Hello,

We run supply and survey flights for clinics and rescue teams in hill country, and we need a twin-boom fixed-wing cargo drone that works from short grass strips. We would take 40 aircraft a year.

It has to carry 15 kg and stay up for three hours. Some loads are medical boxes of 280 x 80 x 90 mm, which must travel inside. Bulky loads and camera turrets hang under the belly on our own frames, which have four M6 bolts on a 540 x 60 mm rectangle, the long side fore and aft. Whatever it carries must stay put at 6 g in a gust or a rough landing. Survey payloads need 100 W at about 22 V for the whole flight.

Please use two of the 61 cc petrol twins we already hold spares for. Each gives 5.2 kW at 8,500 rpm, turns a 23 x 10 inch propeller and mounts on four M5 bolts, 60 mm across by 84 mm high. One dead engine must not bring the aircraft down, and neither must one dead control battery.

The span is 4 m, which our permit and hangar racks are drawn up for. Take-off mass must stay under 60 kg. It travels by van, so nothing may be longer than 2.1 m once it is taken apart. On the strip we want at least 100 mm under the propellers as it stands, and it must take a touchdown at 1.5 m/s sink. Fuel gets spilled in the field, and that must do no harm.

We understand that you have a general small-series shop for metal, wood and plastics, with machining, sheet work, welding, moulding and printing, and the usual suppliers of castings, stock, electronics and aircraft fittings.

Regards,
Flight operations

---

**What the flight asks for**

I budget 29 kg empty. With 15 kg of payload and 5.3 kg of petrol that is 49 kg at take-off. A first tally of the pieces runs nearer 33 kg empty, so I size for 53 kg, or 520 N.

The wing has 1.84 m². With a lift coefficient of 1.3 it stalls near 19 m/s. At 28 m/s and a lift-to-drag ratio of 8, drag is 65 N. That takes 65 x 28 / 0.6 = 3.0 kW at the shafts. At 0.5 kg/kWh, three hours burn about 4.6 kg.

**Two engines, one line of thrust**

Engines on the booms would leave the pod's ends free. But at 19 m/s one engine pulls about 150 N, and 440 mm off centre that yaws the aircraft with 66 N m. Both fins together hold only about 50 N m (221 Pa x 0.19 m² x 0.8 x 1.5 m). So one engine pulls at the nose and the other pushes at the tail of the pod, and a failure causes no yaw.

The pusher sets the boom spacing. A 584 mm propeller between booms 880 mm apart clears each 35 mm tube by 130 mm. The booms are bought carbon tube, 35 x 32 mm.

**A 4 m wing that fits a van**

A split on the centre line would put the joint where bending is worst: about 1,440 N m at 6 g, against 790 N m at 490 mm out. I therefore use a 980 mm centre section and two 1,510 mm panels.

A 40 x 2.5 mm tube in 7075-T6 joins each panel, 340 mm deep on both sides. Its section modulus is 2,600 mm³, so it sees about 300 MPa and yields near 480. A 10 mm dowel sets the panel's incidence.

The pod hangs from two 10 mm aluminium beams let through the inner ribs. At 6 g each front post pulls 1,160 N. Over 28 mm to the rib, that gives about 90 MPa beside the post's hole; 6061-T6 yields at 240.

**Skins without wing moulds**

Laminated skins would need a mould for every surface. Wing and tail surfaces bend almost wholly one way, so thin birch plywood can be laser-cut flat, bent hot and bonded over ribs. The wing has 1 mm, the tail 0.8 mm. The panel's underside keeps one section form from root to tip, so its sheet lies on without twist.

The pod's ends curve both ways, which plywood won't follow. Its two shells and two cowls are vacuum-formed in PPSU, which bears petrol and engine heat. Deck and belly slope 3 degrees from the seam, so a shell leaves its plug.

Frames, ribs and trays are laser-cut plywood that slots together. Fairings, tail tips and servo wells are sintered nylon, since 40 sets don't justify injection tools. Round metal fittings are turned, and sleeves are sawn from drawn tube.

**Getting 15 kg into a slim pod**

The hold lies under the wing, near the balance. Between its end walls it measures 445 x 130 x 112 mm, behind a 312 x 114 mm door. The medical box fits, but 15 kg fits only if it is dense. A wider pod would take more and drag more, so bulky loads go on four M6 hard points in the keel. At 6 g each carries 221 N.

A plywood wall at each end of the hold keeps cargo off the tanks. Each half takes 441 N, centred about 32 mm inboard of its posts, which gives roughly 26 MPa in 6 mm plywood.

**Landing on grass**

Touchdown at 1.5 m/s brings ½ x 53 x 1.5² = 60 J. Rigid legs would leave that to about 10 mm of tyre, at a mean force of 6 kN. One bent bow of 10 mm 7075-T6 gives an estimated 36 N/mm a leg. It moves 41 mm and peaks at 2,900 N in all. Through the bolt holes that is about 330 MPa.

The nose wheel hangs on a C-shaped steel leaf with a one-sided fork. Each wheel runs on two 608 bearings and an 8 mm alloy-steel axle.

**Surfaces, servos and steering**

At 36 m/s, the propellers' pitch speed, an aileron needs about 1.4 N m (794 Pa x 0.095 m² x 0.075 m x 0.25). A standard 40 x 20 mm servo is rated at 1.0 N m and stalls at 2.9. A 24 mm arm on a 40 mm horn makes that 1.7 and 4.8. The elevator is as large and has two servos; the rudders need about 0.5 N m each.

The nose wheel carries about 70 N standing. Turning it takes roughly 70 x 0.8 x 0.02 = 1.1 N m, and its servo gives 1.3. Throttles are driven one to one. The propellers sit directly on the crankshafts, so there is no gearing.

**Power, leads and petrol**

Two 7.4 V packs feed the controls, each through its own fuse and diode. The main switch fails on. Each ignition has its own pack. A 21.6 V, 18 Ah pack in the nose feeds the payload and also balances the tail.

Tail leads run inside the booms. Their connectors are locked by hand before the tubes slide together, and a coiled lead lets both ends come out at once.

Two 3.6 litre tanks sit fore and aft of the hold. The rear one feeds the front one and so empties first. The balance is then never further aft than with both tanks empty.

**Putting it together and getting back in**

The frame is slotted and bonded on the keel. Steering and avionics go in while the sides are open, and then the shells close it. Tanks slide in through the cargo door, followed by the end walls. Engines, gear and wing follow.

In the field, four M8 bolts hold the centre wing, one cross bolt holds each boom to the wing and two hold it to the tail, and two screws hold each joiner. Control and ignition packs come out through the deck hatch. The power board's rear screws need the wing lifted.

**Checked against the brief**

- Span: met, 4,000 mm.
- Your engines: met, on four M5 bolts at 60 x 84 mm with 23 inch propellers.
- 40 a year: not shown; the shop hours are to be worked out.
- Longest piece: met, the pod with engines and spinner at about 1.87 m of 2.1 m.
- Take-off mass: met, 49 kg on budget and 53 kg by the tally, of 60 kg.
- Medical box inside: met for one, whose 280 x 90 mm side passes the 312 x 114 mm door. Whether one a flight is enough, you have yet to say. The door has six screws, which slows loading.
- Belly frame: met on the bolt pattern, missed for the antenna. The threads end inside the belly, and the gear bow and the landing camera's lead cross between the hard points. So four aluminium stand-offs come with the aircraft, 12 mm across and 30 mm long, with a steel M6 stud above and an M6 thread below for your own bolts. They hold a flat frame 7 mm below the bow's bolt heads, and the lead passes above it. At 6 g sideways each is bent with 221 N x 30 mm = 6.6 N m; tightened to 7 N m, its end face stays shut up to about 11 N m. The keel's plywood gets 221 N x 40 mm = 8.8 N m from each, or about 9 MPa at the rim of the hard point's 22 mm flange, which may tear its face. A load hung deep adds to that, so the sideways pull is to be tested, once a plate joins each left and right pair on the keel. A 50 mm antenna also comes out there and would reach 23 mm into the frame. It must move aside, to a place that your frames and loads leave clear and where the pilot's radio still reaches it with a load hung.
- 6 g: the hard points, beams, joiners and the centre wing's sleeve hold on paper. To be tested are the hold's walls, its three straps and, with a load pulling sideways on the stand-offs, the hard points' seats in the keel. The sleeve is 47 x 3.3 mm and sees 300 of its 480 MPa if the spar takes no share. A wing should bear 1.5 times that load without breaking: the sleeve alone then sees 450 MPa and breaks near 540, where a 2.3 mm wall would reach 670.
- Three hours: to be tested; the sum leaves 0.7 kg of fuel.
- One engine dead: missed on fuel supply, and otherwise to be tested. One gives about 3.1 kW of thrust power and level flight needs 1.8, before the stopped propeller's drag. Both engines draw from the front tank, so a fault there stops both. Each engine must draw from its own tank, with its own filler and vent, and a valve must let the live engine turn to the other tank; the balance with one left full is then to be worked out. Halfway through a three-hour flight 5.3 - 2.3 = 3.0 kg is left, which lasts one engine two hours at 3.0 kW, before that drag, so the 1.5 hours home are to be tested.
- One control battery dead: met on current. All nine servos stalled would draw 47 A from the other pack, which a 40 A fuse wouldn't bear. Both packs' fuses, diodes, leads and built-in protection are therefore rated for 60 A. Whether one pack's charge lasts the 1.5 hours home must be worked out.
- Payload power: met on energy, 389 Wh for 300 Wh. The pack starts at 25.2 V and sags below 21.6, so payloads that can't take this need a regulator. The socket is in the hold, so a turret under the belly is fed through a 20 mm port in the payload door. Its lead comes with the aircraft and carries the plug and a grommet that seals the port; on other flights a closed grommet does.
- Propeller clearance: met, 128 mm front and 153 mm rear for 100 mm, less a few millimetres as the springs settle. At 7 degrees nose up the rear falls to about 74 mm, so the flare must stay below that.
- Touchdown: to be tested. On two wheels the bow holds on paper, but each axle's M8 stud takes 1,450 N x 28 mm = 41 N m and relies on a tight nut. Its face stays shut only above about 16 kN of preload, for which steel and torque must be set. With 1,450 N on one wheel alone, the far bolts pull about 3.4 kN each, or 14 MPa under bare tee nuts, which may crush the plywood. A 3 mm aluminium plate therefore lies under all four nuts, in a milled recess of the floor. It spreads each pull over some 30 x 30 mm, or 4 MPa. The nose fork is estimated at 330 MPa against a yield of 355, too close for an estimate, so it must be thicker. The gear frames narrow to about 15 mm at the bilge, where the stress must be worked out before release.
- Petrol: missed at the ignition switches, and to be tested on the paint. The PPSU bears it, and the pod's frames and trays are varnished. The front ignition switch shares the front tank's bay and the rear one sits near the rear tank's stopper, where a spark could light vapour, so both must be sealed or moved out.

The payload battery, or equal ballast, must be aboard for every flight. There are no wheel brakes, so the landing run on your strips is to be tested, as is the take-off run.

The model that follows doesn't have these changes yet:

1. Separate fuel lines for the engines, which hold up release.
2. The belly antenna's new place, the four stand-offs and the turret's lead, due before the first outside load.
3. The hard points' plates, the thicker nose fork and the safe ignition switches, also needed for release.

design.py (build123d, millimetres) builds the pieces and their assembly, and ends with product, the parts list, where each made piece names the folder of its shop programs. Part 1 of 6:

FILE: design.py
"""Twin-boom push-pull cargo drone: 4 m span, two 61 cc petrol twins, 15 kg payload. x points to the nose, y to the left wing."""

from bisect import bisect
from functools import cache
from math import atan2, ceil, cos, degrees, hypot, pi, radians, sin, sqrt, tan

from build123d import *


# Stock and fits
THIN_PLY, PLY, THICK_PLY, HEAVY_PLY = 3, 6, 9, 12
SKIN, TAIL_SKIN = 1, 0.8
POD_WALL, COWL_WALL = 1.3, 1
GLUE, POD_SEAM = 0.15, 0.25  # bond line; half of the filled seam between the pod's shells
SLOT_PLAY, PAINT_GAP = 0.2, 0.08
CLEAR = {3: 3.4, 4: 4.5, 5: 5.5, 6: 6.6, 8: 8.5}
PITCH = {3: 0.5, 4: 0.7, 5: 0.8, 6: 1, 8: 1.25, 10: 1}
T_NUTS = {3: (4.2, 5, 10, 1), 6: (7.5, 8.5, 19, 1.5), 8: (10, 8.5, 30, 2)}  # barrel and its length, flange and its thickness
TAPPING_D, TAPPING_PILOT = 2.9, 2.2

# Wing. Its own frame has the origin on the centre section's leading edge, and z = 0 on the chord
WING_X, WING_Z, INCIDENCE = 10, 433, 2
CENTRE_HALF, HALF_SPAN = 490, 2000
ROOT_CHORD, TIP_CHORD, TIP_SETBACK = 530, 345, 65
ROOT_THICK, TIP_THICK, CAMBER, CAMBER_AT = 0.13, 0.1, 0.03, 0.4
TIP_UNDERSIDE = ROOT_THICK  # the flat underside keeps the root's form, so that its plywood lies on without twist
NOSE_SHARE, NOSE_SEAM = 0.028, 0.4  # depth of the spruce leading edge, as a share of the chord; the filled seam ahead of a skin
SKIN_SETBACK = 0.2  # of a skin's end from the face of its end rib
FRONT_SPAR_X, CENTRE_REAR_SPAR_X = -100, -449
CAP_W, CAP_T = 16, 3  # carbon spar caps
SPAR_LAP_Z, CENTRE_LAP_Z = 12, 4  # where the slots of ribs and spars meet
STRINGER, PANEL_STRINGERS, CENTRE_STRINGER_X = 5, (0.46, 0.57, 0.68), (-112, -243, -310, -385)  # square spruce; in the panels at these shares of the chord
JOINER_X, JOINER_Z = -148, 13
JOINER_D, JOINER_WALL, JOINER_GRIP = 40, 2.5, 340
SLEEVE_D, SLEEVE_WALL, PANEL_SLEEVE_L, SLEEVE_WEB_H = 45, 2.3, 356, 30
CENTRE_SLEEVE_D, CENTRE_SLEEVE_WALL = 47, 3.3  # it bears 1.5 times the 6 g load without the spar's help
SLEEVE_WEB_X = JOINER_X - (SLEEVE_D + THICK_PLY + SLOT_PLAY) / 2
MAIN_SPAR_X = SLEEVE_WEB_X - (THICK_PLY + PLY + SLOT_PLAY) / 2
JOINER_SCREW_AT = 330  # each side of the joint
JOINER_NUT_D, JOINER_NUT_BORE, JOINER_NUT_L, JOINER_NOSE_L, JOINER_NOSE_D = 34.8, 22, 18, 8, 35
STOP_PIN_D, STOP_SLOT = 4, (4.2, 6)  # the pin in the centre sleeve; width and depth of the joiner's slot for it
DOWEL_X, DOWEL_Z, DOWEL_D, DOWEL_L = -330, 12, 10, 20
WING_LOOM_X, WING_LOOM_Z = -262, -2
WING_PLUG = (26, 12, 14)
INNER_RIB_Y, MIDDLE_RIB_Y, BOOM_RIB_Y = 90, 240, 390
PANEL_RIBS = ((490, PLY), (665, PLY), (840, PLY), (1010, THIN_PLY), (1180, THIN_PLY), (1358, THIN_PLY), (1570, THIN_PLY), (1780, THIN_PLY))  # (y, thickness)
SERVO_RIB = 5
AILERON_FROM, AILERON_TO = 680, 1950
WING_BOLT_X, WING_BOLT_Y = (-75, -358), 68
WING_SEAT_Z = -24  # top of the pod's wing plate
BOLT_PLATE_Z, BOLT_PLATE_W, BOLT_PLATE_T = 3, 36, 10
POST_D, POST_SHANK_D, POST_TOP, POST_SEAT = 18, 14, 39, 31
FOOT_D, FOOT_T, POST_PILOT_L = 32, 4, 8  # the flange that stands on the pod's wing plate; how far a post enters its foot
PITOT_D, PITOT_OUT, PITOT_L = 6, 68, 120
GPS_X, GPS_SIZE, GPS_LEAD_X = -175, (56, 34, 14), -232
WING_FAIRING_FRONT = -372
WING_FAIRING_WALL, WING_FAIRING_RIBS, WING_FAIRING_PITCH = 2, 3, 47

# Control surfaces share one wedge section; its own frame has the hinge line on y
WEDGE_CHORD, WEDGE_THICK, WEDGE_EDGE = 75, 20, 2.4
WEDGE_NOSE, WEDGE_SHOULDER = 0.5, 7
VENEER, VENEER_GLUE = 0.5, 0.05
WEDGE_WINDOW_X, WEDGE_WINDOW_L, WEDGE_WINDOW_R, WEDGE_RIB, HINGE_PAD, HORN_PAD = (-13, -67), 160, 11, 6, 14, 24
TAIL_WINDOW_X = -10  # the shorter tail surfaces keep a slimmer spar
HINGE_GAP, END_GAP = 3, 2
HINGE_D, HINGE_HOLE, HINGE_LEG, HINGE_BARBS, HINGE_BLOCK = 4.8, 5, 24, 4, 12
AILERON_HINGE_Z, AILERON_DROOP = 6.5, 5  # the wedge follows the camber line
HORN_H, HORN_WEB, HORN_PEG_X, HORN_PEG_D, HORN_BOSS_D = 40, 8, -24, 8, 9

# Servos (standard 40 x 20 case, holes 48 x 10) and their rods. z = 0 is under the lugs, on the output shaft
SERVO_L, SERVO_W, SERVO_BELOW, SERVO_ABOVE = 40, 20, 27, 10
SERVO_LUGS, SERVO_LUG_T, SERVO_HOLES, SERVO_OFFSET = 54, 2.5, (48, 10), 10
SERVO_POCKET = (41, 21)
ARM_R, ARM_Z, ARM_T = 24, 11.5, 4
STUD_H, BALL_D, SOCKET_L = 8.5, 6, 18
BALL_Z = ARM_Z + ARM_T + STUD_H
SHORT_LINK, LONG_LINK, ROD_SHORTER = 72, 117, 17
WELL, WELL_R = (62, 28, 26), 4
LEAD_NOTCH = 4  # at the end of a well

# Booms
BOOM_Y, BOOM_Z, BOOM_D, BOOM_WALL = 440, 450, 35, 1.5
BOOM_FRONT, BOOM_REAR = -230, -1590
SOCKET_D, SOCKET_WALL, SOCKET_FRONT, SOCKET_REAR = 40, 2.4, -205, -553
BOOM_RING_X, BOOM_RING_T, BOOM_RING_D, BOOM_RING_BAR, BOOM_RING_TENON = (-214, -385), 6, 46, 22, (428, 14)  # the tenon: height above the floor, size
BOOM_PIN_X = -538
BOOM_PLUG_X, ROUND_PLUG_D, ROUND_PLUG_L, PLUG_BASE_L, BUSH_SQUEEZE = -620, 20, 22, 10, 0.6  # the boom's connector, clear of the socket's mouth
PLUG_COLLAR_D, PLUG_THREAD_L, BOOM_KEY, TAIL_KEY = 25, 8, (14, 10), (12, 8)  # M20 x 1 locking collars; keyed noses
COIL_R, COIL_TURNS = 11, 18  # of the lead in a boom
FAIRING_R, FAIRING_FLARE, FAIRING_FRONT = 24.5, 48, -232
FAIRING_EDGE, FAIRING_NOSE_L = 1, 104  # its nose would run out to nothing
FAIRING_RELIEF_X, FAIRING_RELIEF_W = -476, 30  # the notch in its sole, where the socket dips into the wing
COLLAR_X, COLLAR_D, COLLAR_W, COLLAR_FLATS = (-1445, -1580), 45, 14, 42
COLLAR_SLIT = 3
SPIGOT_D, SPIGOT_WALL, SPIGOT_FRONT, SPIGOT_DEPTH = 31.9, 0.8, -1420, 56
SPIGOT_PIN, SPIGOT_PIN_X = (3, 36), -20  # across the shoe, from the tailplane's leading edge

# Tailplane. Its own frame has the origin on the leading edge
TAIL_X, TAIL_CHORD, TAIL_THICK, TAIL_HALF = -1597, 290, 0.115, 635
TAIL_HINGE_X = WEDGE_CHORD - TAIL_CHORD
TAIL_TUBE_X, TAIL_TUBE_D, TAIL_TUBE_WALL, TAIL_TUBE_HALF = -90, 20, 0.5, 622
TAIL_LOOM_X, TAIL_NOSE_X = -66, -8  # the second is the back of the leading edge's moulding
TAIL_TIP_Y, TAIL_TIP_WINDOWS = 612, ((-11, -40), (-43, -76), (-104, -180))  # inner face of the tip rib
TAIL_SERVO_Y, TAIL_RIB_Y = 368, (170, 540)
SHOE_W, SHOE_TAIL_W, SHOE_NOTCH, SHOE_BOSS_D = 40, 10, 78, 37
SHOE_WAIST_W, SHOE_BORE, TIP_RELIEF = 22, 28, 8
ELEVATOR_HALF, ELEVATOR_MITRE = 632, 26
ELEVATOR_HINGES = (-580, -290, 0, 290, 580)

# Fins. Their own frame has the origin on the hinge line at tailplane height, y up the fin
FIN_Y, FIN_CANT, FIN_THICK, FIN_CORE_T = 648, 6.5, 19.8, 18
FIN_OUTLINE = ((0, 346), (99, 299), (217, 0), (162, -84), (0, -83))
FIN_EDGE_R, FIN_EDGE_LAND, FIN_EDGE_HOLLOW = FIN_THICK / 2, 5, (10, 5)  # the half-round moulding, the land for its skins, and the groove in its back; mitred at the corners
FIN_FACE = FIN_THICK / 2 + 0.05  # over the paint
FIN_POST, FIN_RIB, FIN_BEAM, FIN_BRACE, FIN_CORE_Y = 8, 10, 32, 6, (-72, 330)
FIN_SCREW_X = (TAIL_TUBE_X - TAIL_HINGE_X, 28)
RUDDER_TOP, RUDDER_BOTTOM, RUDDER_MITRE, RUDDER_CLIP = 345, -82, 19, 14
RUDDER_HINGES = (-50, 125, 305)

# Pod. Rows: x, half width at WAIST_Z, chine height, half width of the belly, belly height
POD_ROWS = ((-905, 77, 390, 34, 358), (-851, 92, 366, 42, 310), (-798, 98, 346, 47, 272), (-736, 101, 330, 50, 243), (-660, 102, 319, 52, 224), (-590, 102, 316, 52, 219),
            (575, 102, 316, 52, 219), (625, 102, 320, 52, 223), (665, 100, 331, 51, 237), (700, 96, 346, 48, 260), (745, 86, 368, 42, 299), (780, 72, 386, 34, 338))
POD_STRAIGHT, POD_STATIONS, COWL_STATIONS = (POD_ROWS[5][0], POD_ROWS[6][0]), 11, 19
WAIST_Z, DECK_Z, BELLY_Z, DRAFT = 316, 436, 219, 3
POD_RADII = (12, 14, 16)  # deck edge, chine, belly edge
SILL_Z = 416  # top of the sides under the cowls
BAY_X, BAY_HALF, BAY_R = (42, 274), 74, 8
HATCH_LAP, HATCH_T, HATCH_RIB_H, HATCH_RIB_T, HATCH_PLAY = 8, 1.6, 14, 3, 0.5
HATCH_REST_X, HATCH_REST_Y = -200, 250
HOLD_HALF, HOLD_Z, HOLD_R = 65, (262, 374), 26  # the window in the frames, through which cargo and tanks slide
FLOOR_HALF, FLOOR_WAIST, CARGO_STRAP_X, CARGO_STRAP_SPAN = 56, 48, (-190, -110, 20), 88
DOOR_X, DOOR_Z, DOOR_R = (-222, 90), (261, 375), 12  # the hold's opening in the left side
DOOR_LAP, DOOR_T, DOOR_SCREW_X, DOOR_SCREW_Z, HEADER_TOP = 8, 1.6, (-196, -66, 64), (250, 387), 408
LEAD_PORT_AT, LEAD_PORT_D = (30, 285), 20  # in the door (x, z), for the power lead of an outside load
KEEL_Z, KEEL_HALF, KEEL_REAR, BATTEN_W = 226, 44, -600, 20
FRAME_X = (404, 108, -48, -391)  # rear faces
TENON_W, TRAY_TENON_Y, AVIONICS_TENON = 24, 40, (68, 12)
LANE_D, FUEL_LANE, LOOM_LANE, PAYLOAD_LANE, FILLER_LANE, TOP_LANE = 14, (-85, 326), (-84, 372), (85, 326), (85, 352), (83, 404)  # holes in the frames (y, z)
LONGERON_D, LONGERONS = 8, ((-88, 350), (-42, 248), (84.2, 378), (42, 248))  # the third runs over the door
TANK, TANK_R, STOPPER = (286, 128, 110), 25, (36, 20)  # 3.6 litres
STRAP_W, STRAP_T, TANK_STRAP_Y, HOOP_AT, HOOP_W = 20, 1.5, 29, 100, (8, 6)
BATTERY_TRAY_Z, AVIONICS_TRAY_Z, STEERING_TRAY_Z, TRAY_HALF = 382, 374, 276, 78
FLIGHT_PACK, FLIGHT_PACK_Y, IGNITION_PACK, IGNITION_PACK_Y, PACKS_FRONT = (138, 46, 32), (-53, -6), (96, 46, 24), 43, 395
PAYLOAD_PACK, PAYLOAD_PACK_X, PAYLOAD_STRAP_Y, PAYLOAD_SOCKET_L = (90, 132, 74), 488, 36, 16  # 24 cells of size 21700
NOSE_TRAY_X, NOSE_TRAY_Z, NOSE_TRAY_HALF, RAIL_Y, RAIL_W = (431, 547), 314, 68, 60, 20
PAYLOAD_KG, PAYLOAD_X = 15, -140  # strapped to the floor under the wing, or hung under the belly
STOP_G = 6  # that the payload may pull, in a gust or a rough landing
HARD_POINT_PATTERN, HARD_POINT_D, HARD_POINT_L, HARD_POINT_FLANGE, HARD_POINT_HOLE = (540, 60), 12, 9.5, (22, 3), 13  # four M6 for a pannier or a turret
WALL_POST, WALL_POST_L, WALL_POST_Y, WALL_POST_Z, WALL_SCREW_L, DRIVER_HOLE = 14, 18, 72, (298, 360), 30, 5  # the hold's end walls stand on posts, clear of the tanks' stoppers
WALL_GAP, WALL_TOP, WALL_NOTCH, WALL_TENON = 1, 366, (68, 307, 346), (16, 20)  # the notch for hoses and the payload's plug: y, from and to z; the tenon: y, width
MAT, MAT_X = (50, 80, 1.5), (-150, -45, 55)
BOARD, BOARD_HOLES, BOARD_AT, BOARD_POST_H = (130, 100, 1.6), (120, 90), (40, -28), 5
CUT_OFF, CUT_OFF_HOLES, CUT_OFF_Z = (92, 28, 1.6), 84, -19  # the ignition cut-off board
BOARD_SOCKETS = {"pack A": (58, -11), "pack B": (58, 21), "switch": (12, 44), "autopilot": (-22, 43), "front engine": (22, -42), "steering": (44, -42)}  # upright
EDGE_SOCKETS = {"rear engine": -27.5, "right wing": -14.5, "right boom": -1.5, "left boom": 13, "left wing": 26}  # on its rear edge
PACK_FUSES, FUSE_PEG_D, SOCKET_PEG_D = ((42, -9), (42, 23)), 2.4, 3
CUT_OFF_SOCKETS, CUT_OFF_ROW = {"loom": -29, "pack": -14, "servo": 1, "box": 17, "switch": 30}, 6
AUTOPILOT, AUTOPILOT_AT, PAD_T = (82, 50, 16), (20, 50), 4
RADIO, RADIO_AT, RECEIVER, RECEIVER_AT = (56, 32, 12), (165, 62), (44, 26, 12), (165, 32)
ANTENNA_AT, ANTENNA_H, WHIP_AT, WHIP_H, SMA_HOLE = (316, -24), 210, (88, -12), 50, 6.5
ANTENNA_PLATE, WHIP_ACCESS_D = 36, 20
HOSE_HOLE, NIPPLE_H = 6, 7
FILLER_X, FILLER_Y = (369, 339), 56  # where the filling hose leaves the deck, and where it is parked
SWITCHES = ((374, 376, -1), (430, 350, 1), (-356, 350, 1), (470, 350, 1))  # (x, z, side) of front ignition, main, rear ignition and payload
SWITCH_HOLE = (19.6, 13.4)
VENT_AT, VENT_CLIP_AT, VENT_CLIP = (-82, 372), (40, 246), (12, 10, 9)  # where the vent hose leaves the right side, and the clip for its open end
DRAIN_X, DRAIN_Y = (582, 260, -500, -698), 16  # in the belly of each engine bay and tank bay

# Engines. Their own frame has the origin where crank and cylinder axes cross, +x toward the propeller
FRONT_ENGINE, REAR_ENGINE = (687, 420), (-815, 445)
MOUNT_X, MOUNT_T, MOUNT_HOLES = -65, 6, (60, 84)
STANDOFF_D, STANDOFF_L, ISOLATOR_D, ISOLATOR_L = 14, 45, 20, 15
FIREWALL_X = MOUNT_X - STANDOFF_L - ISOLATOR_L
HEAD, HEAD_Y = (76, 82), (88, 120)
SILL_GAP, HEAD_GAP = 12, (5, 7)  # room for a head to rock: under it, beside it and over it
GUARD_R, GUARD_T, GUARD_LEG, GUARD_PLAY = 480, 1.2, 5, 0.2  # the heatproof edging on a sill
PLUG_AT, PLUG_CAP_Y, PLUG_HEX, INSULATOR = (-8, -10), 128, (11, 4), (7, 12)
PORT_Y, PORT_Z, PORT_SCREW_X, PORT_THREAD = 50, 34, 20, 14
MUFFLER, MUFFLER_R, MUFFLER_WELL = (60, 72, 18), 6, (10, 5)  # low, round toward the cowl and with sunk screws, to leave the engine room to rock
STACK_Y, STACK_D, STACK_TOP, STACK_GAP = 68, 20, 120, 7
THROTTLE_AT, THROTTLE_Z = (-88, -12), 21
CHOKE_AT, CHOKE_Z, CHOKE_Y, CHOKE_D, CHOKE_TRAVEL = (-97, 44), 8, (-16, -48, -90), 3, 7  # the knob (x, z); the rod's height at the carburettor, and its inner end, crank and knob
SHELF_L, SHELF_HALF, SHELF_GUSSET_Y, GUSSET = 122, 86, 72, 46
SHELF_SCREW_BACK = 36  # from the firewall
SHELF_Z = THROTTLE_Z + STUD_H - BALL_Z
IGNITION_BOX, IGNITION_BOX_AT, SHELF_PAD_T = (72, 46, 24), (-198, -53), 2
HUB_X, HUB_D, PILOT_D, PILOT_L, PROP_BOLT_CIRCLE = 100, 42, 10, 72, 29
PROP_D, PROP_T, PROP_WASHER_D, PROP_WASHER_T, HUB_DISC_BORE = 584, 24, 44, 4, 10.1
FRONT_PROP_ANGLE, REAR_PROP_ANGLE = 8, -6
SPINNER_D, SPINNER_L = 96, 102
SPINNER_WALL, BACKPLATE_T, BACKPLATE_LIP, BLADE_SLOT, BLADE_SLOT_R = 1.5, 2, 3, (48, 30), 4

# Cowls: top line (x, z), lower edge (x, z) and screws (x, z), each from the open end to the propeller
# Edge and row of screws are broken under a cylinder head, so that the cowl lifts off over it
COWL_GAP, COWL_R, COVER_WASHER = 0.4, 20, (3, 7, 1.5)
FRONT_COWL = dict(top=((410, 491), (540, 494), (640, 496), (735, 488), (783, 478)), edge=((410, 408), (540, 366), (640, 352), (738, 378), (783, 392)),
                  screws=((460, 405), (505, 391), (540, 380), (580, 372), (622, 366), (750, 395)), lead=(572, 432), deck_end=418)
REAR_COWL = dict(top=((-533, 495), (-615, 508), (-700, 516), (-780, 517), (-850, 511), (-908, 499)), edge=((-533, 398), (-600, 376), (-765, 374), (-866, 388), (-908, 396)),
                 screws=((-572, 398), (-648, 391), (-745, 390), (-885, 404)), lead=(-712, 436), deck_end=-548)
CHOKE_HOLE_D, SCREW_BLOCK, NUT_BLOCK = 20, 12, 16
LEAD_HOLE_D, LEAD_GROMMET_BORE, GROMMET_SLIT = 26, 22, 0.5  # a plug cap passes the hole, and the slit grommet then goes round its lead

# Landing gear
TYRE_D, TYRE_W, RIM_D, RIM_W = 125, 36, 76, 28
AXLE_Z = TYRE_D / 2
MAIN_X, MAIN_Y, NOSE_X = -280, 368, 530
BEARING = (8, 22, 7)  # 608-2RS
BEARING_GAP, SPACER_BORE, AXLE_COLLAR, AXLE_FLATS, AXLE_FLAT_L = 10, 8.2, 28, 14, 7
BOW_T, BOW_R, BOW_TOP, BOW_FLAT, BOW_SLOPE, BOW_W, BOW_END_W, BOW_BOLTS = 10, 60, 217, 52, 18, 100, 50, (56, 44)
BOW_EDGE_BREAK = 0.3  # all round its cut edges
GEAR_PLATE, GEAR_BLOCK, GEAR_HOLE = (102, 84), (74, 72, 24), 8
NUT_PLATE = (73.6, 66, 3)  # under the gear's tee nuts, flush with the hold's floor
LEAF_T, LEAF_R, LEAF_TURN, LEAF_TOP, LEAF_BEND_X = 4, 46, 155, 208, 466
LEAF_W, LEAF_END_L, LEAF_FRONT, LEAF_SCREW_X, LEAF_CORNER_R = 36, 30, 24, 15, 10
FORK_T, FORK_R, FORK_L, FORK_BOLT_Y, FORK_EYE = 6, 10, 26, 8, 10
FORK_FLARE, FORK_HEEL, FORK_ROOT, FORK_ROOT_R = 10, 35, (29, 63), 12
SPINDLE_D, SPINDLE_FLANGE_D, SPINDLE_FLANGE_T, SPINDLE_FLAT = 12, 44, 8, 1
BUSH_D, BUSH_L, BUSH_FLANGE_D, BUSH_FLANGE_T = 16, 12, 22, 2
BLOCK_Z, BLOCK_H, BLOCK_W, BLOCK_BACK, BLOCK_BOLTS, BLOCK_THREAD = 236, 50, 46, 14, (32, 30), 13
TILLER_R, TILLER_T, TILLER_PLATE = 32, 9.5, 10  # its thrust face is milled, as plate varies too much in thickness
STEERING_END_PLAY = 0.5  # between the upper bush and the tiller
CLIP, CLIP_GROOVE_W, CLIP_LAND = (9, 18.5, 1.1), 1.3, 2.5  # DIN 6799 size 9: groove, outside, thickness
CAMERA_ALONG, CAMERA_OUT, CAMERA_PLATE_W, CAMERA_PLATE_T, CAMERA_SCREW_X = 219, 50, 32, 3, 11

SIDES = (-1, 1)
BASE = (Align.CENTER, Align.CENTER, Align.MIN)
TOP = (Align.CENTER, Align.CENTER, Align.MAX)
WING = Pos(WING_X, 0, WING_Z) * Rot(0, -INCIDENCE, 0)
TAIL = Pos(TAIL_X, 0, BOOM_Z)
SWEEP = degrees(atan2(ROOT_CHORD - TIP_CHORD - TIP_SETBACK, HALF_SPAN - CENTRE_HALF))  # of the trailing edge
LEAN = tan(radians(DRAFT))


# ---------------------------------------------------------------- Lines of the airframe


def along(points, x):
    """Height of a polyline at x."""
    points = sorted(points)
    k = min(max(bisect(points, (x,)), 1), len(points) - 1)
    (x0, z0), (x1, z1) = points[k - 1], points[k]
    return z0 + (z1 - z0) * (x - x0) / (x1 - x0)


def faired(rows, x):
    """The values of the rows at x, on curves that never overshoot them."""
    rows = sorted(rows)
    k = min(max(bisect(rows, (x,)), 1), len(rows) - 1)
    step = rows[k][0] - rows[k - 1][0]
    t = (x - rows[k - 1][0]) / step

    def slope(j, i):
        p, q = ((rows[n][i] - rows[n - 1][i]) / (rows[n][0] - rows[n - 1][0]) for n in (max(j, 1), min(j + 1, len(rows) - 1)))
        return 2 * p * q / (p + q) if p * q > 0 else 0

    return [(1 + 2 * t) * (1 - t) ** 2 * rows[k - 1][i] + t * (1 - t) ** 2 * step * slope(k - 1, i) + t * t * (3 - 2 * t) * rows[k][i] + t * t * (t - 1) * step * slope(k, i) for i in range(1, len(rows[0]))]


def foil(chord, thick, camber, face, inset, count):
    """The upper (face 1) or lower (-1) line of a four-digit aerofoil from nose to tail, inset from the outside."""

    def spot(s):
        u = s * s
        half = 5 * thick * (0.2969 * s - 0.126 * u - 0.3516 * u**2 + 0.2843 * u**3 - 0.1036 * u**4)
        mean = camber * (1 - ((u - CAMBER_AT) / (CAMBER_AT if u < CAMBER_AT else 1 - CAMBER_AT)) ** 2)
        return Vector(-chord * u, chord * (half + face * mean) + SKIN * u + GLUE)

    points = []
    for s in (k / count for k in range(count)):
        way = (spot(s + 1e-6) - spot(s)).normalized()
        points.append((spot(s).X - inset * way.Y, face * (spot(s).Y + inset * way.X)))
    return [*points, (-chord, face * (max(SKIN - inset, 0) + GLUE / 2))]


@cache
def wing_line(y, face, inset=0.0, count=20):
    t = max(abs(y) - CENTRE_HALF, 0) / (HALF_SPAN - CENTRE_HALF)
    root, tip = foil(ROOT_CHORD, ROOT_THICK, CAMBER, face, inset, count), foil(TIP_CHORD, TIP_THICK if face > 0 else TIP_UNDERSIDE, CAMBER, face, inset, count)
    return [(a[0] + t * (b[0] - TIP_SETBACK - a[0]), a[1] + t * (b[1] - a[1])) for a, b in zip(root, tip)]


@cache
def tail_line(face, inset=0.0, count=20):
    return foil(TAIL_CHORD, TAIL_THICK, 0, face, inset, count)


def wing_z(x, y, face, inset=SKIN + GLUE):
    """Height of the wing's surface; by default, of what is bonded inside the skin."""
    return along(wing_line(y, face, inset, 120), x)


def tail_z(x, inset=TAIL_SKIN + GLUE):
    return along(tail_line(1, inset, 120), x)


def hinge_x(y):
    """The aileron's hinge line."""
    return -ROOT_CHORD + (abs(y) - CENTRE_HALF) * tan(radians(SWEEP)) + WEDGE_CHORD / cos(radians(SWEEP))


def nose_x(y):
    """The back of the leading edge's moulding."""
    nose, tail = wing_line(y, 1)[0][0], wing_line(y, 1)[-1][0]
    return nose + NOSE_SHARE * (tail - nose)


def arcs(points):
    """A fair line of arcs, each through three of the points."""
    return [Edge.make_three_point_arc(*points[k : k + 3]) for k in range(0, len(points) - 2, 2)]


def foil_face(line, rear):
    """The section between the lines line(1) and line(-1), cut off at x = rear."""
    upper, lower = line(1), line(-1)
    with BuildSketch() as section:
        add(Face(Wire([*arcs(lower), Edge.make_line(lower[-1], upper[-1]), *reversed(arcs(upper)), Edge.make_line(upper[0], lower[0])])))
        split(bisect_by=Plane.YZ.offset(rear))
    return section.sketch


def skin_section(outer, inner):
    return Face(Wire([*arcs(outer), Edge.make_line(outer[-1], inner[-1]), *reversed(arcs(inner)), Edge.make_line(inner[0], outer[0])]))


def wing_skin_section(y, face):
    """It starts on the land of the leading edge's moulding."""
    return station(y) * skin_section(wing_line(y, face)[2:], wing_line(y, face, SKIN)[2:])


def station(y):
    """The plane of a rib: x forward, y up."""
    return Plane.XZ.offset(-y)


def side_y(x, z):
    return faired(POD_ROWS, x)[0] - (z - WAIST_Z) * LEAN


def pod_corners(x, seam=POD_SEAM):
    """Half of the pod's section (y, z), from the seam on the deck round to the seam on the belly."""
    _, chine, belly_half, belly = faired(POD_ROWS, x)
    deck_y = side_y(x, DECK_Z) / (1 - LEAN**2)
    return [(seam, DECK_Z - seam * LEAN), (deck_y, DECK_Z - deck_y * LEAN), (side_y(x, chine), chine), (belly_half, belly + belly_half * LEAN), (seam, belly + seam * LEAN)]


def cowl_corners(cowl, x):
    """A cowl's section, which goes on from the pod's sides."""
    top = faired(cowl["top"], x)[0]
    top_y = side_y(x, top) / (1 - LEAN**2)
    low = min(z for _, z in cowl["edge"]) - 12
    half = [(top_y, top - top_y * LEAN), (side_y(x, low), low)]
    return [*((-y, z) for y, z in reversed(half)), (0, top), *half]


def shifted(corners, x, inset):
    """The corners(x) of a surface that lies inset from a lofted one, square to it also where the loft tapers."""
    lines = []
    for k in range(len(corners(x)) - 1):
        a, b = (Vector(p) for p in corners(x)[k : k + 2])
        way = (b - a).normalized()
        inward = Vector(way.Y, -way.X)
        ahead, behind = (Vector(corners(x + d)[k]) + Vector(corners(x + d)[k + 1]) for d in (1, -1))
        move = inward * inset * hypot(1, (ahead - behind).dot(inward) / 4)
        lines.append((a + move, b + move, way))
    meets = [a + u * ((c - a).cross(v).Z / u.cross(v).Z) for (a, _, u), (c, _, v) in zip(lines, lines[1:])]
    return [(p.X, p.Y) for p in (lines[0][0], *meets, lines[-1][1])]


def rounded_line(corners, radii):
    """A line through corners, which are rounded."""
    points, edges = [Vector(p) for p in corners], []
    start = points[0]
    for before, corner, after, radius in zip(points, points[1:], points[2:], radii):
        u, v = (before - corner).normalized(), (after - corner).normalized()
        half = radians(u.get_angle(v)) / 2
        a, b = corner + u * radius / tan(half), corner + v * radius / tan(half)
        edges += [Edge.make_line(start, a), Edge.make_three_point_arc(a, corner + (u + v).normalized() * radius * (1 / sin(half) - 1), b)]
        start = b
    return [*edges, Edge.make_line(start, points[-1])]


def pod_line(x, inset, seam=POD_SEAM):
    return rounded_line(shifted(lambda at: pod_corners(at, seam), x, inset), [r - inset for r in POD_RADII])


def cowl_line(cowl, x, inset):
    return rounded_line(shifted(lambda at: cowl_corners(cowl, at), x, inset), (COWL_R - inset, 600 - inset, COWL_R - inset))


def wall_wire(x, outer, inner):
    """The section of a shell at x, between its outer and its inner line."""
    return Plane.YZ.offset(x) * Wire([*outer, Edge.make_line(outer[-1] @ 1, inner[-1] @ 1), *reversed(inner), Edge.make_line(inner[0] @ 0, outer[0] @ 0)])


def spread(first, last, count):
    return [first + (last - first) * k / (count - 1) for k in range(count)]


def side_place(x, z, side, out=0.0):
    """On the pod's side, z pointing out of it and x along it."""
    taper = (side_y(x + 1, z) - side_y(x - 1, z)) / 2
    normal = Vector(-taper, side, LEAN).normalized()
    return Plane(Vector(x, side * side_y(x, z), z) + normal * out, x_dir=(1, side * taper, 0), z_dir=normal).location


def bore(place, d, depth):
    """A hole from a place, against its z."""
    with Locations(place):
        Cylinder(d / 2, depth, align=TOP, mode=Mode.SUBTRACT)


# ---------------------------------------------------------------- Skins. A "trim" is what is cut out of a sheet

AILERON_SERVO_Y = sum(PANEL_RIBS[SERVO_RIB]) + WELL[1] / 2
AILERON_HORN_Y = AILERON_SERVO_Y + ARM_R
AILERON_SERVO_X = hinge_x(AILERON_HORN_Y) + SHORT_LINK
PITOT_Y = PANEL_RIBS[SERVO_RIB][0] - PITOT_D / 2 - 1
PITOT_X = wing_line(PITOT_Y, 1)[0][0]
TAIL_SERVO_X = TAIL_HINGE_X + SHORT_LINK
FIN_SERVO_X = sqrt(SHORT_LINK**2 - (HORN_H - BALL_Z - FIN_FACE) ** 2)
TIP_RIB_Y = HALF_SPAN - PLY
LOOM_HOLE_D = 24
CAMERA_LEAD_AT = (MAIN_X + 68, -20)


def centre_skin_holes(face):
    """(x, y, diameter) for the wing posts, the joiner screws and the leads."""
    posts = [(x, side * WING_BOLT_Y, (POST_D if face > 0 else FOOT_D) + 0.8) for x in WING_BOLT_X for side in SIDES]
    if face > 0:
        return [*posts, (GPS_LEAD_X, 0, 14)]
    return [*posts, (WING_LOOM_X, 0, LOOM_HOLE_D), *((JOINER_X, side * (CENTRE_HALF - JOINER_SCREW_AT), 12) for side in SIDES)]


def socket_slot():
    half = SOCKET_D / 2 + 0.6
    with BuildSketch() as slot:
        Polygon((-160, -half), (0, -half), (46, -15), (74, -9.5), (106, 0), (74, 9.5), (46, 15), (0, half), (-160, half), align=None)
        fillet(slot.vertices(), 6.5)
    return slot.sketch


def centre_skin_trim(face):
    with BuildSketch() as trim:
        for x, y, d in centre_skin_holes(face):
            with Locations((x, y)):
                Circle(d / 2)
        if face > 0:  # where the boom sockets come out, under their fairings
            with Locations([(-345, side * BOOM_Y) for side in SIDES]):
                add(socket_slot())
            with Locations([(in_wing(BOOM_RING_X[1] + BOOM_RING_T / 2, BOOM_Z)[0], side * BOOM_Y) for side in SIDES]):
                SlotOverall(BOOM_RING_D + 2, 14, rotation=90)
    return trim.sketch


CENTRE_SKIN_HALF, PANEL_SKIN_ENDS = CENTRE_HALF - SKIN_SETBACK, (CENTRE_HALF + SKIN_SETBACK, TIP_RIB_Y - SKIN_SETBACK)


def centre_skin(face):
    with BuildPart() as skin:
        extrude(wing_skin_section(0, face), amount=CENTRE_SKIN_HALF, both=True)
        extrude(centre_skin_trim(face), amount=80, both=True, mode=Mode.SUBTRACT)
    return skin.part


def make_centre_top_skin():
    return centre_skin(1)


def make_centre_bottom_skin():
    return centre_skin(-1)


def panel_skin_trim(face):
    """Seen from above, for the left wing; the right one is its mirror image."""
    with BuildSketch() as trim:
        with Locations(Pos(hinge_x(AILERON_FROM), AILERON_FROM) * Rot(0, 0, -SWEEP) * Pos(HINGE_GAP, -END_GAP)):
            RectangleRounded(2 * WEDGE_CHORD, AILERON_TO - AILERON_FROM + 2 * END_GAP, 3.2, align=(Align.MAX, Align.MIN))
        if face < 0:
            with Locations((AILERON_SERVO_X + SERVO_OFFSET, AILERON_SERVO_Y)):
                RectangleRounded(WELL[0] + 0.8, WELL[1] + 0.8, WELL_R)
            with Locations((JOINER_X, CENTRE_HALF + JOINER_SCREW_AT)):
                Circle(6)
    return trim.sketch


def panel_skin(face, side):
    with BuildPart() as skin:
        loft([wing_skin_section(y, face) for y in PANEL_SKIN_ENDS], ruled=True)
        extrude(panel_skin_trim(face), amount=80, both=True, mode=Mode.SUBTRACT)
        if side < 0:
            mirror(about=Plane.XZ, mode=Mode.REPLACE)
    return skin.part


def make_left_top_skin():
    return panel_skin(1, 1)


def make_left_bottom_skin():
    return panel_skin(-1, 1)


def make_right_top_skin():
    return panel_skin(1, -1)


def make_right_bottom_skin():
    return panel_skin(-1, -1)


def wing_nose_lines(y):
    """Nose and land of the lower and the upper side, with x = 0 on the moulding's back."""
    back, sides = nose_x(y), []
    for face in SIDES:
        outside = wing_line(y, face)
        land = [(x, wing_z(x, y, face)) for x in spread(wing_line(y, face, SKIN)[2][0] + NOSE_SEAM, back, 3)]
        shoulder = along([(z, x) for x, z in wing_line(y, face, 0, 120)[:20]], land[0][1]), land[0][1]
        sides.append([[(x - back, z) for x, z in line] for line in ([(outside[0][0], 0), outside[1], shoulder], land)])
    return sides


def wing_nose_section(y):
    (lower_nose, lower_land), (upper_nose, upper_land) = wing_nose_lines(y)
    lower = [*arcs(lower_nose), Edge.make_line(lower_nose[-1], lower_land[0]), *arcs(lower_land)]
    upper = [*arcs(upper_land[::-1]), Edge.make_line(upper_land[0], upper_nose[-1]), *arcs(upper_nose[::-1])]
    return Face(Wire([*lower, Edge.make_line(lower_land[-1], upper_land[-1]), *upper]))


NOSE_SWEEP = degrees(atan2(nose_x(CENTRE_HALF) - nose_x(HALF_SPAN), HALF_SPAN - CENTRE_HALF))
CENTRE_NOSE_HALF, NOSE_ENDS = CENTRE_SKIN_HALF - 0.6, (PANEL_SKIN_ENDS[0], PANEL_SKIN_ENDS[1] - 0.4)


def nose_place(side):
    """On the back of a panel's leading edge at the wing joint, y along it."""
    return Pos(nose_x(CENTRE_HALF), side * CENTRE_HALF, 0) * Rot(0, 0, side * NOSE_SWEEP)


def along_nose(y, side):
    return side * (y - CENTRE_HALF) / cos(radians(NOSE_SWEEP))


PITOT_HOLE = nose_place(1).inverse() * Pos(nose_x(PITOT_Y) - 1, PITOT_Y, 0) * Rot(0, -90, 0), PITOT_D + 2 * GLUE, 20


def panel_nose(side):
    with BuildPart() as nose:
        loft([station(along_nose(y, side)) * wing_nose_section(y) for y in NOSE_ENDS], ruled=True)
        if side > 0:
            bore(*PITOT_HOLE)
    return nose.part


def make_left_wing_nose():
    return panel_nose(1)


def make_right_wing_nose():
    return panel_nose(-1)


def make_centre_wing_nose():
    with BuildPart() as nose:
        extrude(station(0) * wing_nose_section(0), amount=CENTRE_NOSE_HALF, both=True)
    return nose.part


def tail_skin_trim(face):
    with BuildSketch() as trim:
        with Locations([(0, side * BOOM_Y) for side in SIDES]):
            RectangleRounded(2 * SHOE_NOTCH + 0.6, SHOE_W + 0.6, WELL_R)
        if face > 0:
            with Locations([(TAIL_SERVO_X + SERVO_OFFSET, side * TAIL_SERVO_Y) for side in SIDES]):
                RectangleRounded(WELL[0] + 0.6, WELL[1] + 0.6, WELL_R)
    return trim.sketch


def tail_skin(face):
    """It starts on the step of the leading edge's moulding."""
    with BuildPart() as skin:
        extrude(station(0) * skin_section(tail_line(face)[2:], tail_line(face, TAIL_SKIN)[2:]), amount=TAIL_HALF, both=True)
        split(bisect_by=Plane.YZ.offset(TAIL_HINGE_X + HINGE_GAP))
        extrude(tail_skin_trim(face), amount=40, both=True, mode=Mode.SUBTRACT)
    return skin.part


def make_tail_top_skin():
    return tail_skin(1)


def make_tail_bottom_skin():
    return tail_skin(-1)


FIN_CORNERS = [Vector(max(x, HINGE_GAP), y) for x, y in reversed(FIN_OUTLINE)]  # from the heel round the nose to the top
FIN_RUNS = [b - a for a, b in zip(FIN_CORNERS, FIN_CORNERS[1:])]
FIN_TURNS = [a.get_angle(b) for a, b in zip([Vector(0, -1), *FIN_RUNS], [*FIN_RUNS, Vector(0, -1)])]
FIN_MITRES = [FIN_TURNS[0] - 90, *(turn / 2 for turn in FIN_TURNS[1:-1]), FIN_TURNS[-1] - 90]
FIN_EDGE_DEPTH = FIN_EDGE_R + FIN_EDGE_LAND


def fin_outline(inset):
    """What lies so far inside the fin's edge."""
    with BuildSketch() as outline:
        Polygon(FIN_CORNERS[0] - FIN_RUNS[0] / 2, *FIN_CORNERS[1:-1], FIN_CORNERS[-1] + FIN_RUNS[-1] / 2, align=None)
        offset(amount=-inset, kind=Kind.INTERSECTION)
        split(bisect_by=Plane.YZ.offset(HINGE_GAP))
    return outline.sketch


def fin_edge_section():
    """Half round, with a step for each skin; x = 0 on the fin's outline."""
    r, land, (width, depth) = FIN_EDGE_R, FIN_CORE_T / 2, FIN_EDGE_HOLLOW
    with BuildSketch() as section:
        with BuildLine():
            ThreePointArc((-r, -r), (0, 0), (-r, r))
            Polyline((-r, r), (-r, land), (-FIN_EDGE_DEPTH, land), (-FIN_EDGE_DEPTH, -land), (-r, -land), (-r, -r))
        make_face()
        with Locations((-FIN_EDGE_DEPTH, 0)):
            SlotOverall(width + depth, width, mode=Mode.SUBTRACT)
    return section.sketch


def fin_edge_ends(number):
    return GLUE / 2, FIN_RUNS[number].length - GLUE / 2


def fin_edge(number):
    """A mitred length of the moulding, along y. Both skins are bonded onto it, which closes the fin."""
    (first, last), (low, high) = fin_edge_ends(number), (tan(radians(mitre)) for mitre in FIN_MITRES[number : number + 2])
    with BuildPart() as edge:
        extrude(station(first - 1) * fin_edge_section(), amount=last - first + 2, dir=(0, 1, 0))
        with BuildSketch():
            Polygon(*((x, last + x * high) for x in (1, -FIN_THICK)), *((x, first - x * low) for x in (-FIN_THICK, 1)), align=None)
        extrude(amount=FIN_THICK, both=True, mode=Mode.INTERSECT)
    return edge.part


def fin_edge_place(number):
    return Pos(FIN_CORNERS[number]) * Rot(0, 0, degrees(atan2(-FIN_RUNS[number].X, FIN_RUNS[number].Y)))


def make_fin_foot():
    return fin_edge(0)


def make_fin_chin():
    return fin_edge(1)


def make_fin_nose():
    return fin_edge(2)


def make_fin_tip():
    return fin_edge(3)


def servo_holes(x=0.0, y=0.0):
    """Of a servo whose output shaft stands at x, y and whose case runs on toward +x."""
    return [(x + SERVO_OFFSET + i * SERVO_HOLES[0] / 2, y + j * SERVO_HOLES[1] / 2) for i in SIDES for j in SIDES]


FIN_SKIN_HOLES = [*((x, y, CLEAR[3]) for x, y in servo_holes(FIN_SERVO_X)), *((x, 0, CLEAR[4]) for x in FIN_SCREW_X)]


def fin_skin_trim():
    with BuildSketch() as trim:
        with Locations((FIN_SERVO_X + SERVO_OFFSET, 0)):
            RectangleRounded(*SERVO_POCKET, 3)
    return trim.sketch


def fin_skin_outline():
    with BuildSketch() as outline:
        add(fin_outline(FIN_EDGE_R + GLUE))
        add(fin_skin_trim(), mode=Mode.SUBTRACT)
        for x, y, d in FIN_SKIN_HOLES:
            cut_holes(d, (x, y))
    return outline.sketch


def fin_skin_z(face):
    return face * FIN_THICK / 2 - TAIL_SKIN * (face > 0)


def fin_skin(face):
    return plate(Plane.XY.offset(fin_skin_z(face)) * fin_skin_outline(), TAIL_SKIN)


def make_fin_right_skin():
    return fin_skin(1)


def make_fin_left_skin():
    return fin_skin(-1)


ENGINES = ((FRONT_COWL, FRONT_ENGINE, 1), (REAR_COWL, REAR_ENGINE, -1))  # with the way that the propeller lies
SADDLE_X = (WING_X - ROOT_CHORD - 5, WING_X + 1)


def pod_side_trim():
    """Seen from the side: the wing's saddle and the two engine bays."""
    with BuildSketch() as trim:
        saddle = [(p.X, p.Z) for p in ((WING * Pos(x, 0, z)).position for x, z in wing_line(0, -1, -0.5)[2:])]
        with BuildLine():
            add(arcs(saddle))
            Polyline(saddle[-1], (SADDLE_X[0], saddle[-1][1]), (SADDLE_X[0], DECK_Z + 20), (SADDLE_X[1], DECK_Z + 20), (SADDLE_X[1], saddle[0][1]), saddle[0])
        make_face()
        fillet([v for v in trim.vertices() if v.Y < DECK_Z and not SADDLE_X[0] + 1 < v.X < SADDLE_X[1] - 1], 4.5)
        for cowl, (x, z), way in ENGINES:
            low = z - HEAD[1] / 2 - SILL_GAP
            line = [(cowl["deck_end"], DECK_Z + 20), (cowl["deck_end"], SILL_Z), *((x + way * u, v) for u, v in ((-75, SILL_Z), (-48, low), (46, low), (54, min(z - 12, SILL_Z)), (110, min(z - 12, SILL_Z)), (110, DECK_Z + 20)))]
            with BuildSketch(mode=Mode.PRIVATE) as bay:
                Polygon(*(line if way > 0 else line[::-1]), align=None)
                fillet([v for v in bay.vertices() if v.Y < DECK_Z and way * (v.X - x) < 100], 6)
            add(bay.sketch)
    return trim.sketch


def pod_deck_trim():
    with BuildSketch() as trim:
        with Locations((sum(BAY_X) / 2, 0)):
            RectangleRounded(BAY_X[1] - BAY_X[0], 2 * BAY_HALF, BAY_R)
    return trim.sketch


def door_outline(x, z):
    with BuildSketch() as outline:
        with Locations((sum(x) / 2, sum(z) / 2)):
            RectangleRounded(x[1] - x[0], z[1] - z[0], DOOR_R)
    return outline.sketch


def pod_belly_trim():
    with BuildSketch() as trim:
        with Locations((MAIN_X, 0)):
            RectangleRounded(GEAR_PLATE[0] + 1, GEAR_PLATE[1] + 1, 5)
        with Locations((NOSE_X, 0)):
            Circle(BUSH_FLANGE_D / 2 + 3)
    return trim.sketch


def pod_switch_trim(side):
    with BuildSketch() as trim:
        with Locations([(x, z) for x, z, on in SWITCHES if on == side]):
            RectangleRounded(*SWITCH_HOLE, 1)
    return trim.sketch


def deck_place(x, y):
    return Pos(x, y, DECK_Z - abs(y) * LEAN) * Rot(DRAFT if y < 0 else -DRAFT, 0, 0)


def belly_place(x, y):
    return Pos(x, y, faired(POD_ROWS, x)[3] + abs(y) * LEAN) * Rot(180 - DRAFT if y < 0 else 180 + DRAFT, 0, 0)


def bilge_place(x, z, side):
    (y0, z0), (y1, z1) = pod_corners(x)[2:4]
    return Plane((x, side * along([(z0, y0), (z1, y1)], z), z), x_dir=(1, 0, 0), z_dir=(0, side * (z0 - z1), y1 - y0)).location


DOOR_SCREWS = [place(x, z, 1) for x in DOOR_SCREW_X for place, z in zip((bilge_place, side_place), DOOR_SCREW_Z)]
LEAD_PORT = bilge_place(*LEAD_PORT_AT, 1)
GROMMETS = ([side_place(*VENT_AT, -1), belly_place(*CAMERA_LEAD_AT)], [deck_place(FILLER_X[0], FILLER_Y)])  # right shell, left shell
HOSE_ENDS = (bilge_place(*VENT_CLIP_AT, -1), deck_place(FILLER_X[1], FILLER_Y))  # vent clip, blind nipple
HARD_POINTS = [(PAYLOAD_X + way * HARD_POINT_PATTERN[0] / 2, side * HARD_POINT_PATTERN[1] / 2) for way in SIDES for side in SIDES]
ANTENNAS = [deck_place(*ANTENNA_AT), belly_place(*WHIP_AT)]


def pod_holes(side):
    """(place on the outside, diameter)"""
    holes = [(side_place(x, z, side), CLEAR[3]) for cowl, _, _ in ENGINES for x, z in cowl["screws"]]
    holes += [(place, HOSE_HOLE) for place in (*GROMMETS[side > 0], HOSE_ENDS[side > 0])]
    holes += [(belly_place(x, y), HARD_POINT_HOLE) for x, y in HARD_POINTS if y * side > 0]
    if side > 0:
        return [*holes, *((place, CLEAR[3]) for place in DOOR_SCREWS), *((belly_place(x, DRAIN_Y), HOSE_HOLE) for x in DRAIN_X)]
    return [*holes, *((place, SMA_HOLE) for place in ANTENNAS)]

@cache
def pod_blank():
    with BuildPart() as shell:
        wall = lambda x: wall_wire(x, pod_line(x, 0), pod_line(x, POD_WALL))
        extrude(Face(wall(POD_STRAIGHT[0])), amount=POD_STRAIGHT[1] - POD_STRAIGHT[0], dir=(1, 0, 0))
        for first, last in ((POD_ROWS[0][0], POD_STRAIGHT[0]), (POD_STRAIGHT[1], POD_ROWS[-1][0])):
            add(Solid.make_loft([wall(x) for x in spread(first, last, POD_STATIONS)]))
        extrude(Plane.XZ * pod_side_trim(), amount=200, both=True, mode=Mode.SUBTRACT)
        extrude(Plane.XY.offset(DECK_Z) * pod_deck_trim(), amount=20, both=True, mode=Mode.SUBTRACT)
        extrude(Plane.XY.offset(BELLY_Z) * pod_belly_trim(), amount=20, both=True, mode=Mode.SUBTRACT)
    return shell.part


def pod_shell(side):
    with BuildPart() as shell:
        add(pod_blank())
        if side < 0:
            mirror(about=Plane.XZ, mode=Mode.REPLACE)
        else:
            extrude(Plane.XZ * door_outline(DOOR_X, DOOR_Z), amount=200, both=True, mode=Mode.SUBTRACT)
        extrude(Plane.XZ * pod_switch_trim(side), amount=200, both=True, mode=Mode.SUBTRACT)
        for place, d in pod_holes(side):
            bore(place * Pos(0, 0, 2), d, 6)
    return shell.part


def make_left_pod_shell():
    return pod_shell(1)


def make_right_pod_shell():
    return pod_shell(-1)


def make_payload_door():
    """It lies over the chine of the left shell, and its screws close the shell again."""
    x, z = ((low - DOOR_LAP, high + DOOR_LAP) for low, high in (DOOR_X, DOOR_SCREW_Z))
    with BuildPart() as door:
        extrude(Face(wall_wire(x[0] - 1, pod_line(0, -PAINT_GAP - DOOR_T), pod_line(0, -PAINT_GAP))), amount=x[1] - x[0] + 2, dir=(1, 0, 0))
        extrude(Plane.XZ * door_outline(x, z), amount=200, both=True, mode=Mode.INTERSECT)
        for place in DOOR_SCREWS:
            bore(place * Pos(0, 0, 4), CLEAR[3], 6)
        bore(LEAD_PORT * Pos(0, 0, 4), LEAD_PORT_D, 6)
    return door.part


def cowl_side_trim(cowl, engine, way):
    """Seen from the side: what lies under the lower edge, the notch for the cylinder head, and the hole for the plug lead."""
    (x0, z0), (x1, z1) = cowl["edge"][0], cowl["edge"][-1]
    line = [(x0 - way * 15, z0), *cowl["edge"], (x1 + way * 15, z1), (x1 + way * 15, 300), (x0 - way * 15, 300)]
    with BuildSketch() as trim:
        Polygon(*(line[::-1] if way > 0 else line), align=None)
        with Locations((engine[0], engine[1] + HEAD[1] / 2 + HEAD_GAP[1])):
            RectangleRounded(HEAD[0] + 2 * HEAD_GAP[0], 140, 14, align=(Align.CENTER, Align.MAX))
        with Locations(cowl["lead"]):
            Circle(LEAD_HOLE_D / 2)
    return trim.sketch


def cowl_choke_trim(engine, way):
    """Seen from the side; it is on the right of the front cowl and on the left of the rear one."""
    with BuildSketch() as trim:
        with Locations((engine[0] + way * CHOKE_AT[0], engine[1] + CHOKE_AT[1])):
            Circle(CHOKE_HOLE_D / 2)
    return trim.sketch


def cowl_top_trim(engine):
    with BuildSketch() as trim:
        with Locations([(engine[0], side * STACK_Y) for side in SIDES]):
            Circle(STACK_D / 2 + STACK_GAP)
    return trim.sketch


def cowl_screw_places(cowl):
    return [side_place(x, z, side, COWL_GAP + COWL_WALL) for x, z in cowl["screws"] for side in SIDES]


def cowl_shell(cowl, engine, way):
    first, last = sorted((cowl["top"][0][0], cowl["top"][-1][0]))
    with BuildPart() as shell:
        add(Solid.make_loft([wall_wire(x, cowl_line(cowl, x, -COWL_GAP - COWL_WALL), cowl_line(cowl, x, -COWL_GAP)) for x in spread(first, last, COWL_STATIONS)]))
        extrude(Plane.XZ * cowl_side_trim(cowl, engine, way), amount=200, both=True, mode=Mode.SUBTRACT)
        extrude(Plane.XZ * cowl_choke_trim(engine, way), amount=200, dir=(0, -way, 0), mode=Mode.SUBTRACT)
        extrude(Plane.XY.offset(engine[1] + 50) * cowl_top_trim(engine), amount=60, mode=Mode.SUBTRACT)
        for place in cowl_screw_places(cowl):
            bore(place * Pos(0, 0, 2), CLEAR[3], 6)
    return shell.part


def make_front_cowl():
    return cowl_shell(*ENGINES[0])


def make_rear_cowl():
    return cowl_shell(*ENGINES[1])


# ---------------------------------------------------------------- Wing frame. Flat pieces lie on z = 0 as they are cut


def plate(sketch, thickness):
    with BuildPart() as part:
        extrude(sketch, amount=thickness, dir=(0, 0, 1))
    return part.part


def cut_rectangle(x0, x1, y0, y1, radius=0):
    with Locations(((x0 + x1) / 2, (y0 + y1) / 2)):
        if radius:
            RectangleRounded(abs(x1 - x0), abs(y1 - y0), radius, mode=Mode.SUBTRACT)
        else:
            Rectangle(abs(x1 - x0), abs(y1 - y0), mode=Mode.SUBTRACT)


def cut_mortise(x, y, width, height):
    cut_rectangle(x - (width + SLOT_PLAY) / 2, x + (width + SLOT_PLAY) / 2, y - (height + SLOT_PLAY) / 2, y + (height + SLOT_PLAY) / 2)


def cut_holes(d, *points):
    with Locations(*points):
        Circle(d / 2, mode=Mode.SUBTRACT)


def room_z(x, width, y, face):
    """How far up (face 1) or down a flat edge of that width reaches inside the skin."""
    return face * min(face * wing_z(x + k * width / 2, y, face) for k in (-1, 0, 1))


def cap_z(y, face):
    """The inner face of a spar cap, which runs straight along its panel."""
    ends = [(at, room_z(MAIN_SPAR_X, CAP_W, at, face) - face * CAP_T) for at in (CENTRE_HALF, HALF_SPAN)]
    return along(ends, max(abs(y), CENTRE_HALF))


def in_wing(x, z):
    """A point of the aircraft's side view in the wing's frame."""
    point = (WING.inverse() * Pos(x, 0, z)).position
    return point.X, point.Z


def wing_height(x, face, inset=SKIN + GLUE):
    """Height of the centre wing's surface above the floor."""
    return along([(p.X, p.Z) for p in ((WING * Pos(u, 0, v)).position for u, v in wing_line(0, face, inset, 120))], x)


def rib_window(y, front, rear, web=10):
    top, bottom = ([(x, wing_z(x, y, face) - face * web) for x in (front, (front + rear) / 2, rear)] for face in (1, -1))
    with BuildSketch() as window:
        add(Face(Wire([*arcs(top), Edge.make_line(top[-1], bottom[-1]), *arcs(bottom[::-1]), Edge.make_line(bottom[0], top[0])])))
        fillet(window.vertices(), 3)
    return window.sketch


def stringer_seat(x, y, face):
    """In a rib's plane: the middle of a stringer, which lies flat against the skin."""
    rear, front = (Vector(x + way * STRINGER / 2, wing_z(x + way * STRINGER / 2, y, face)) for way in SIDES)
    return Pos((rear + front) / 2) * Rot(0, 0, degrees(atan2(front.Y - rear.Y, STRINGER))) * Pos(0, -face * STRINGER / 2)


def panel_stringer_seat(share, y, face):
    nose, tail = wing_line(y, 1)[0][0], wing_line(y, 1)[-1][0]
    return stringer_seat(nose + share * (tail - nose), y, face)
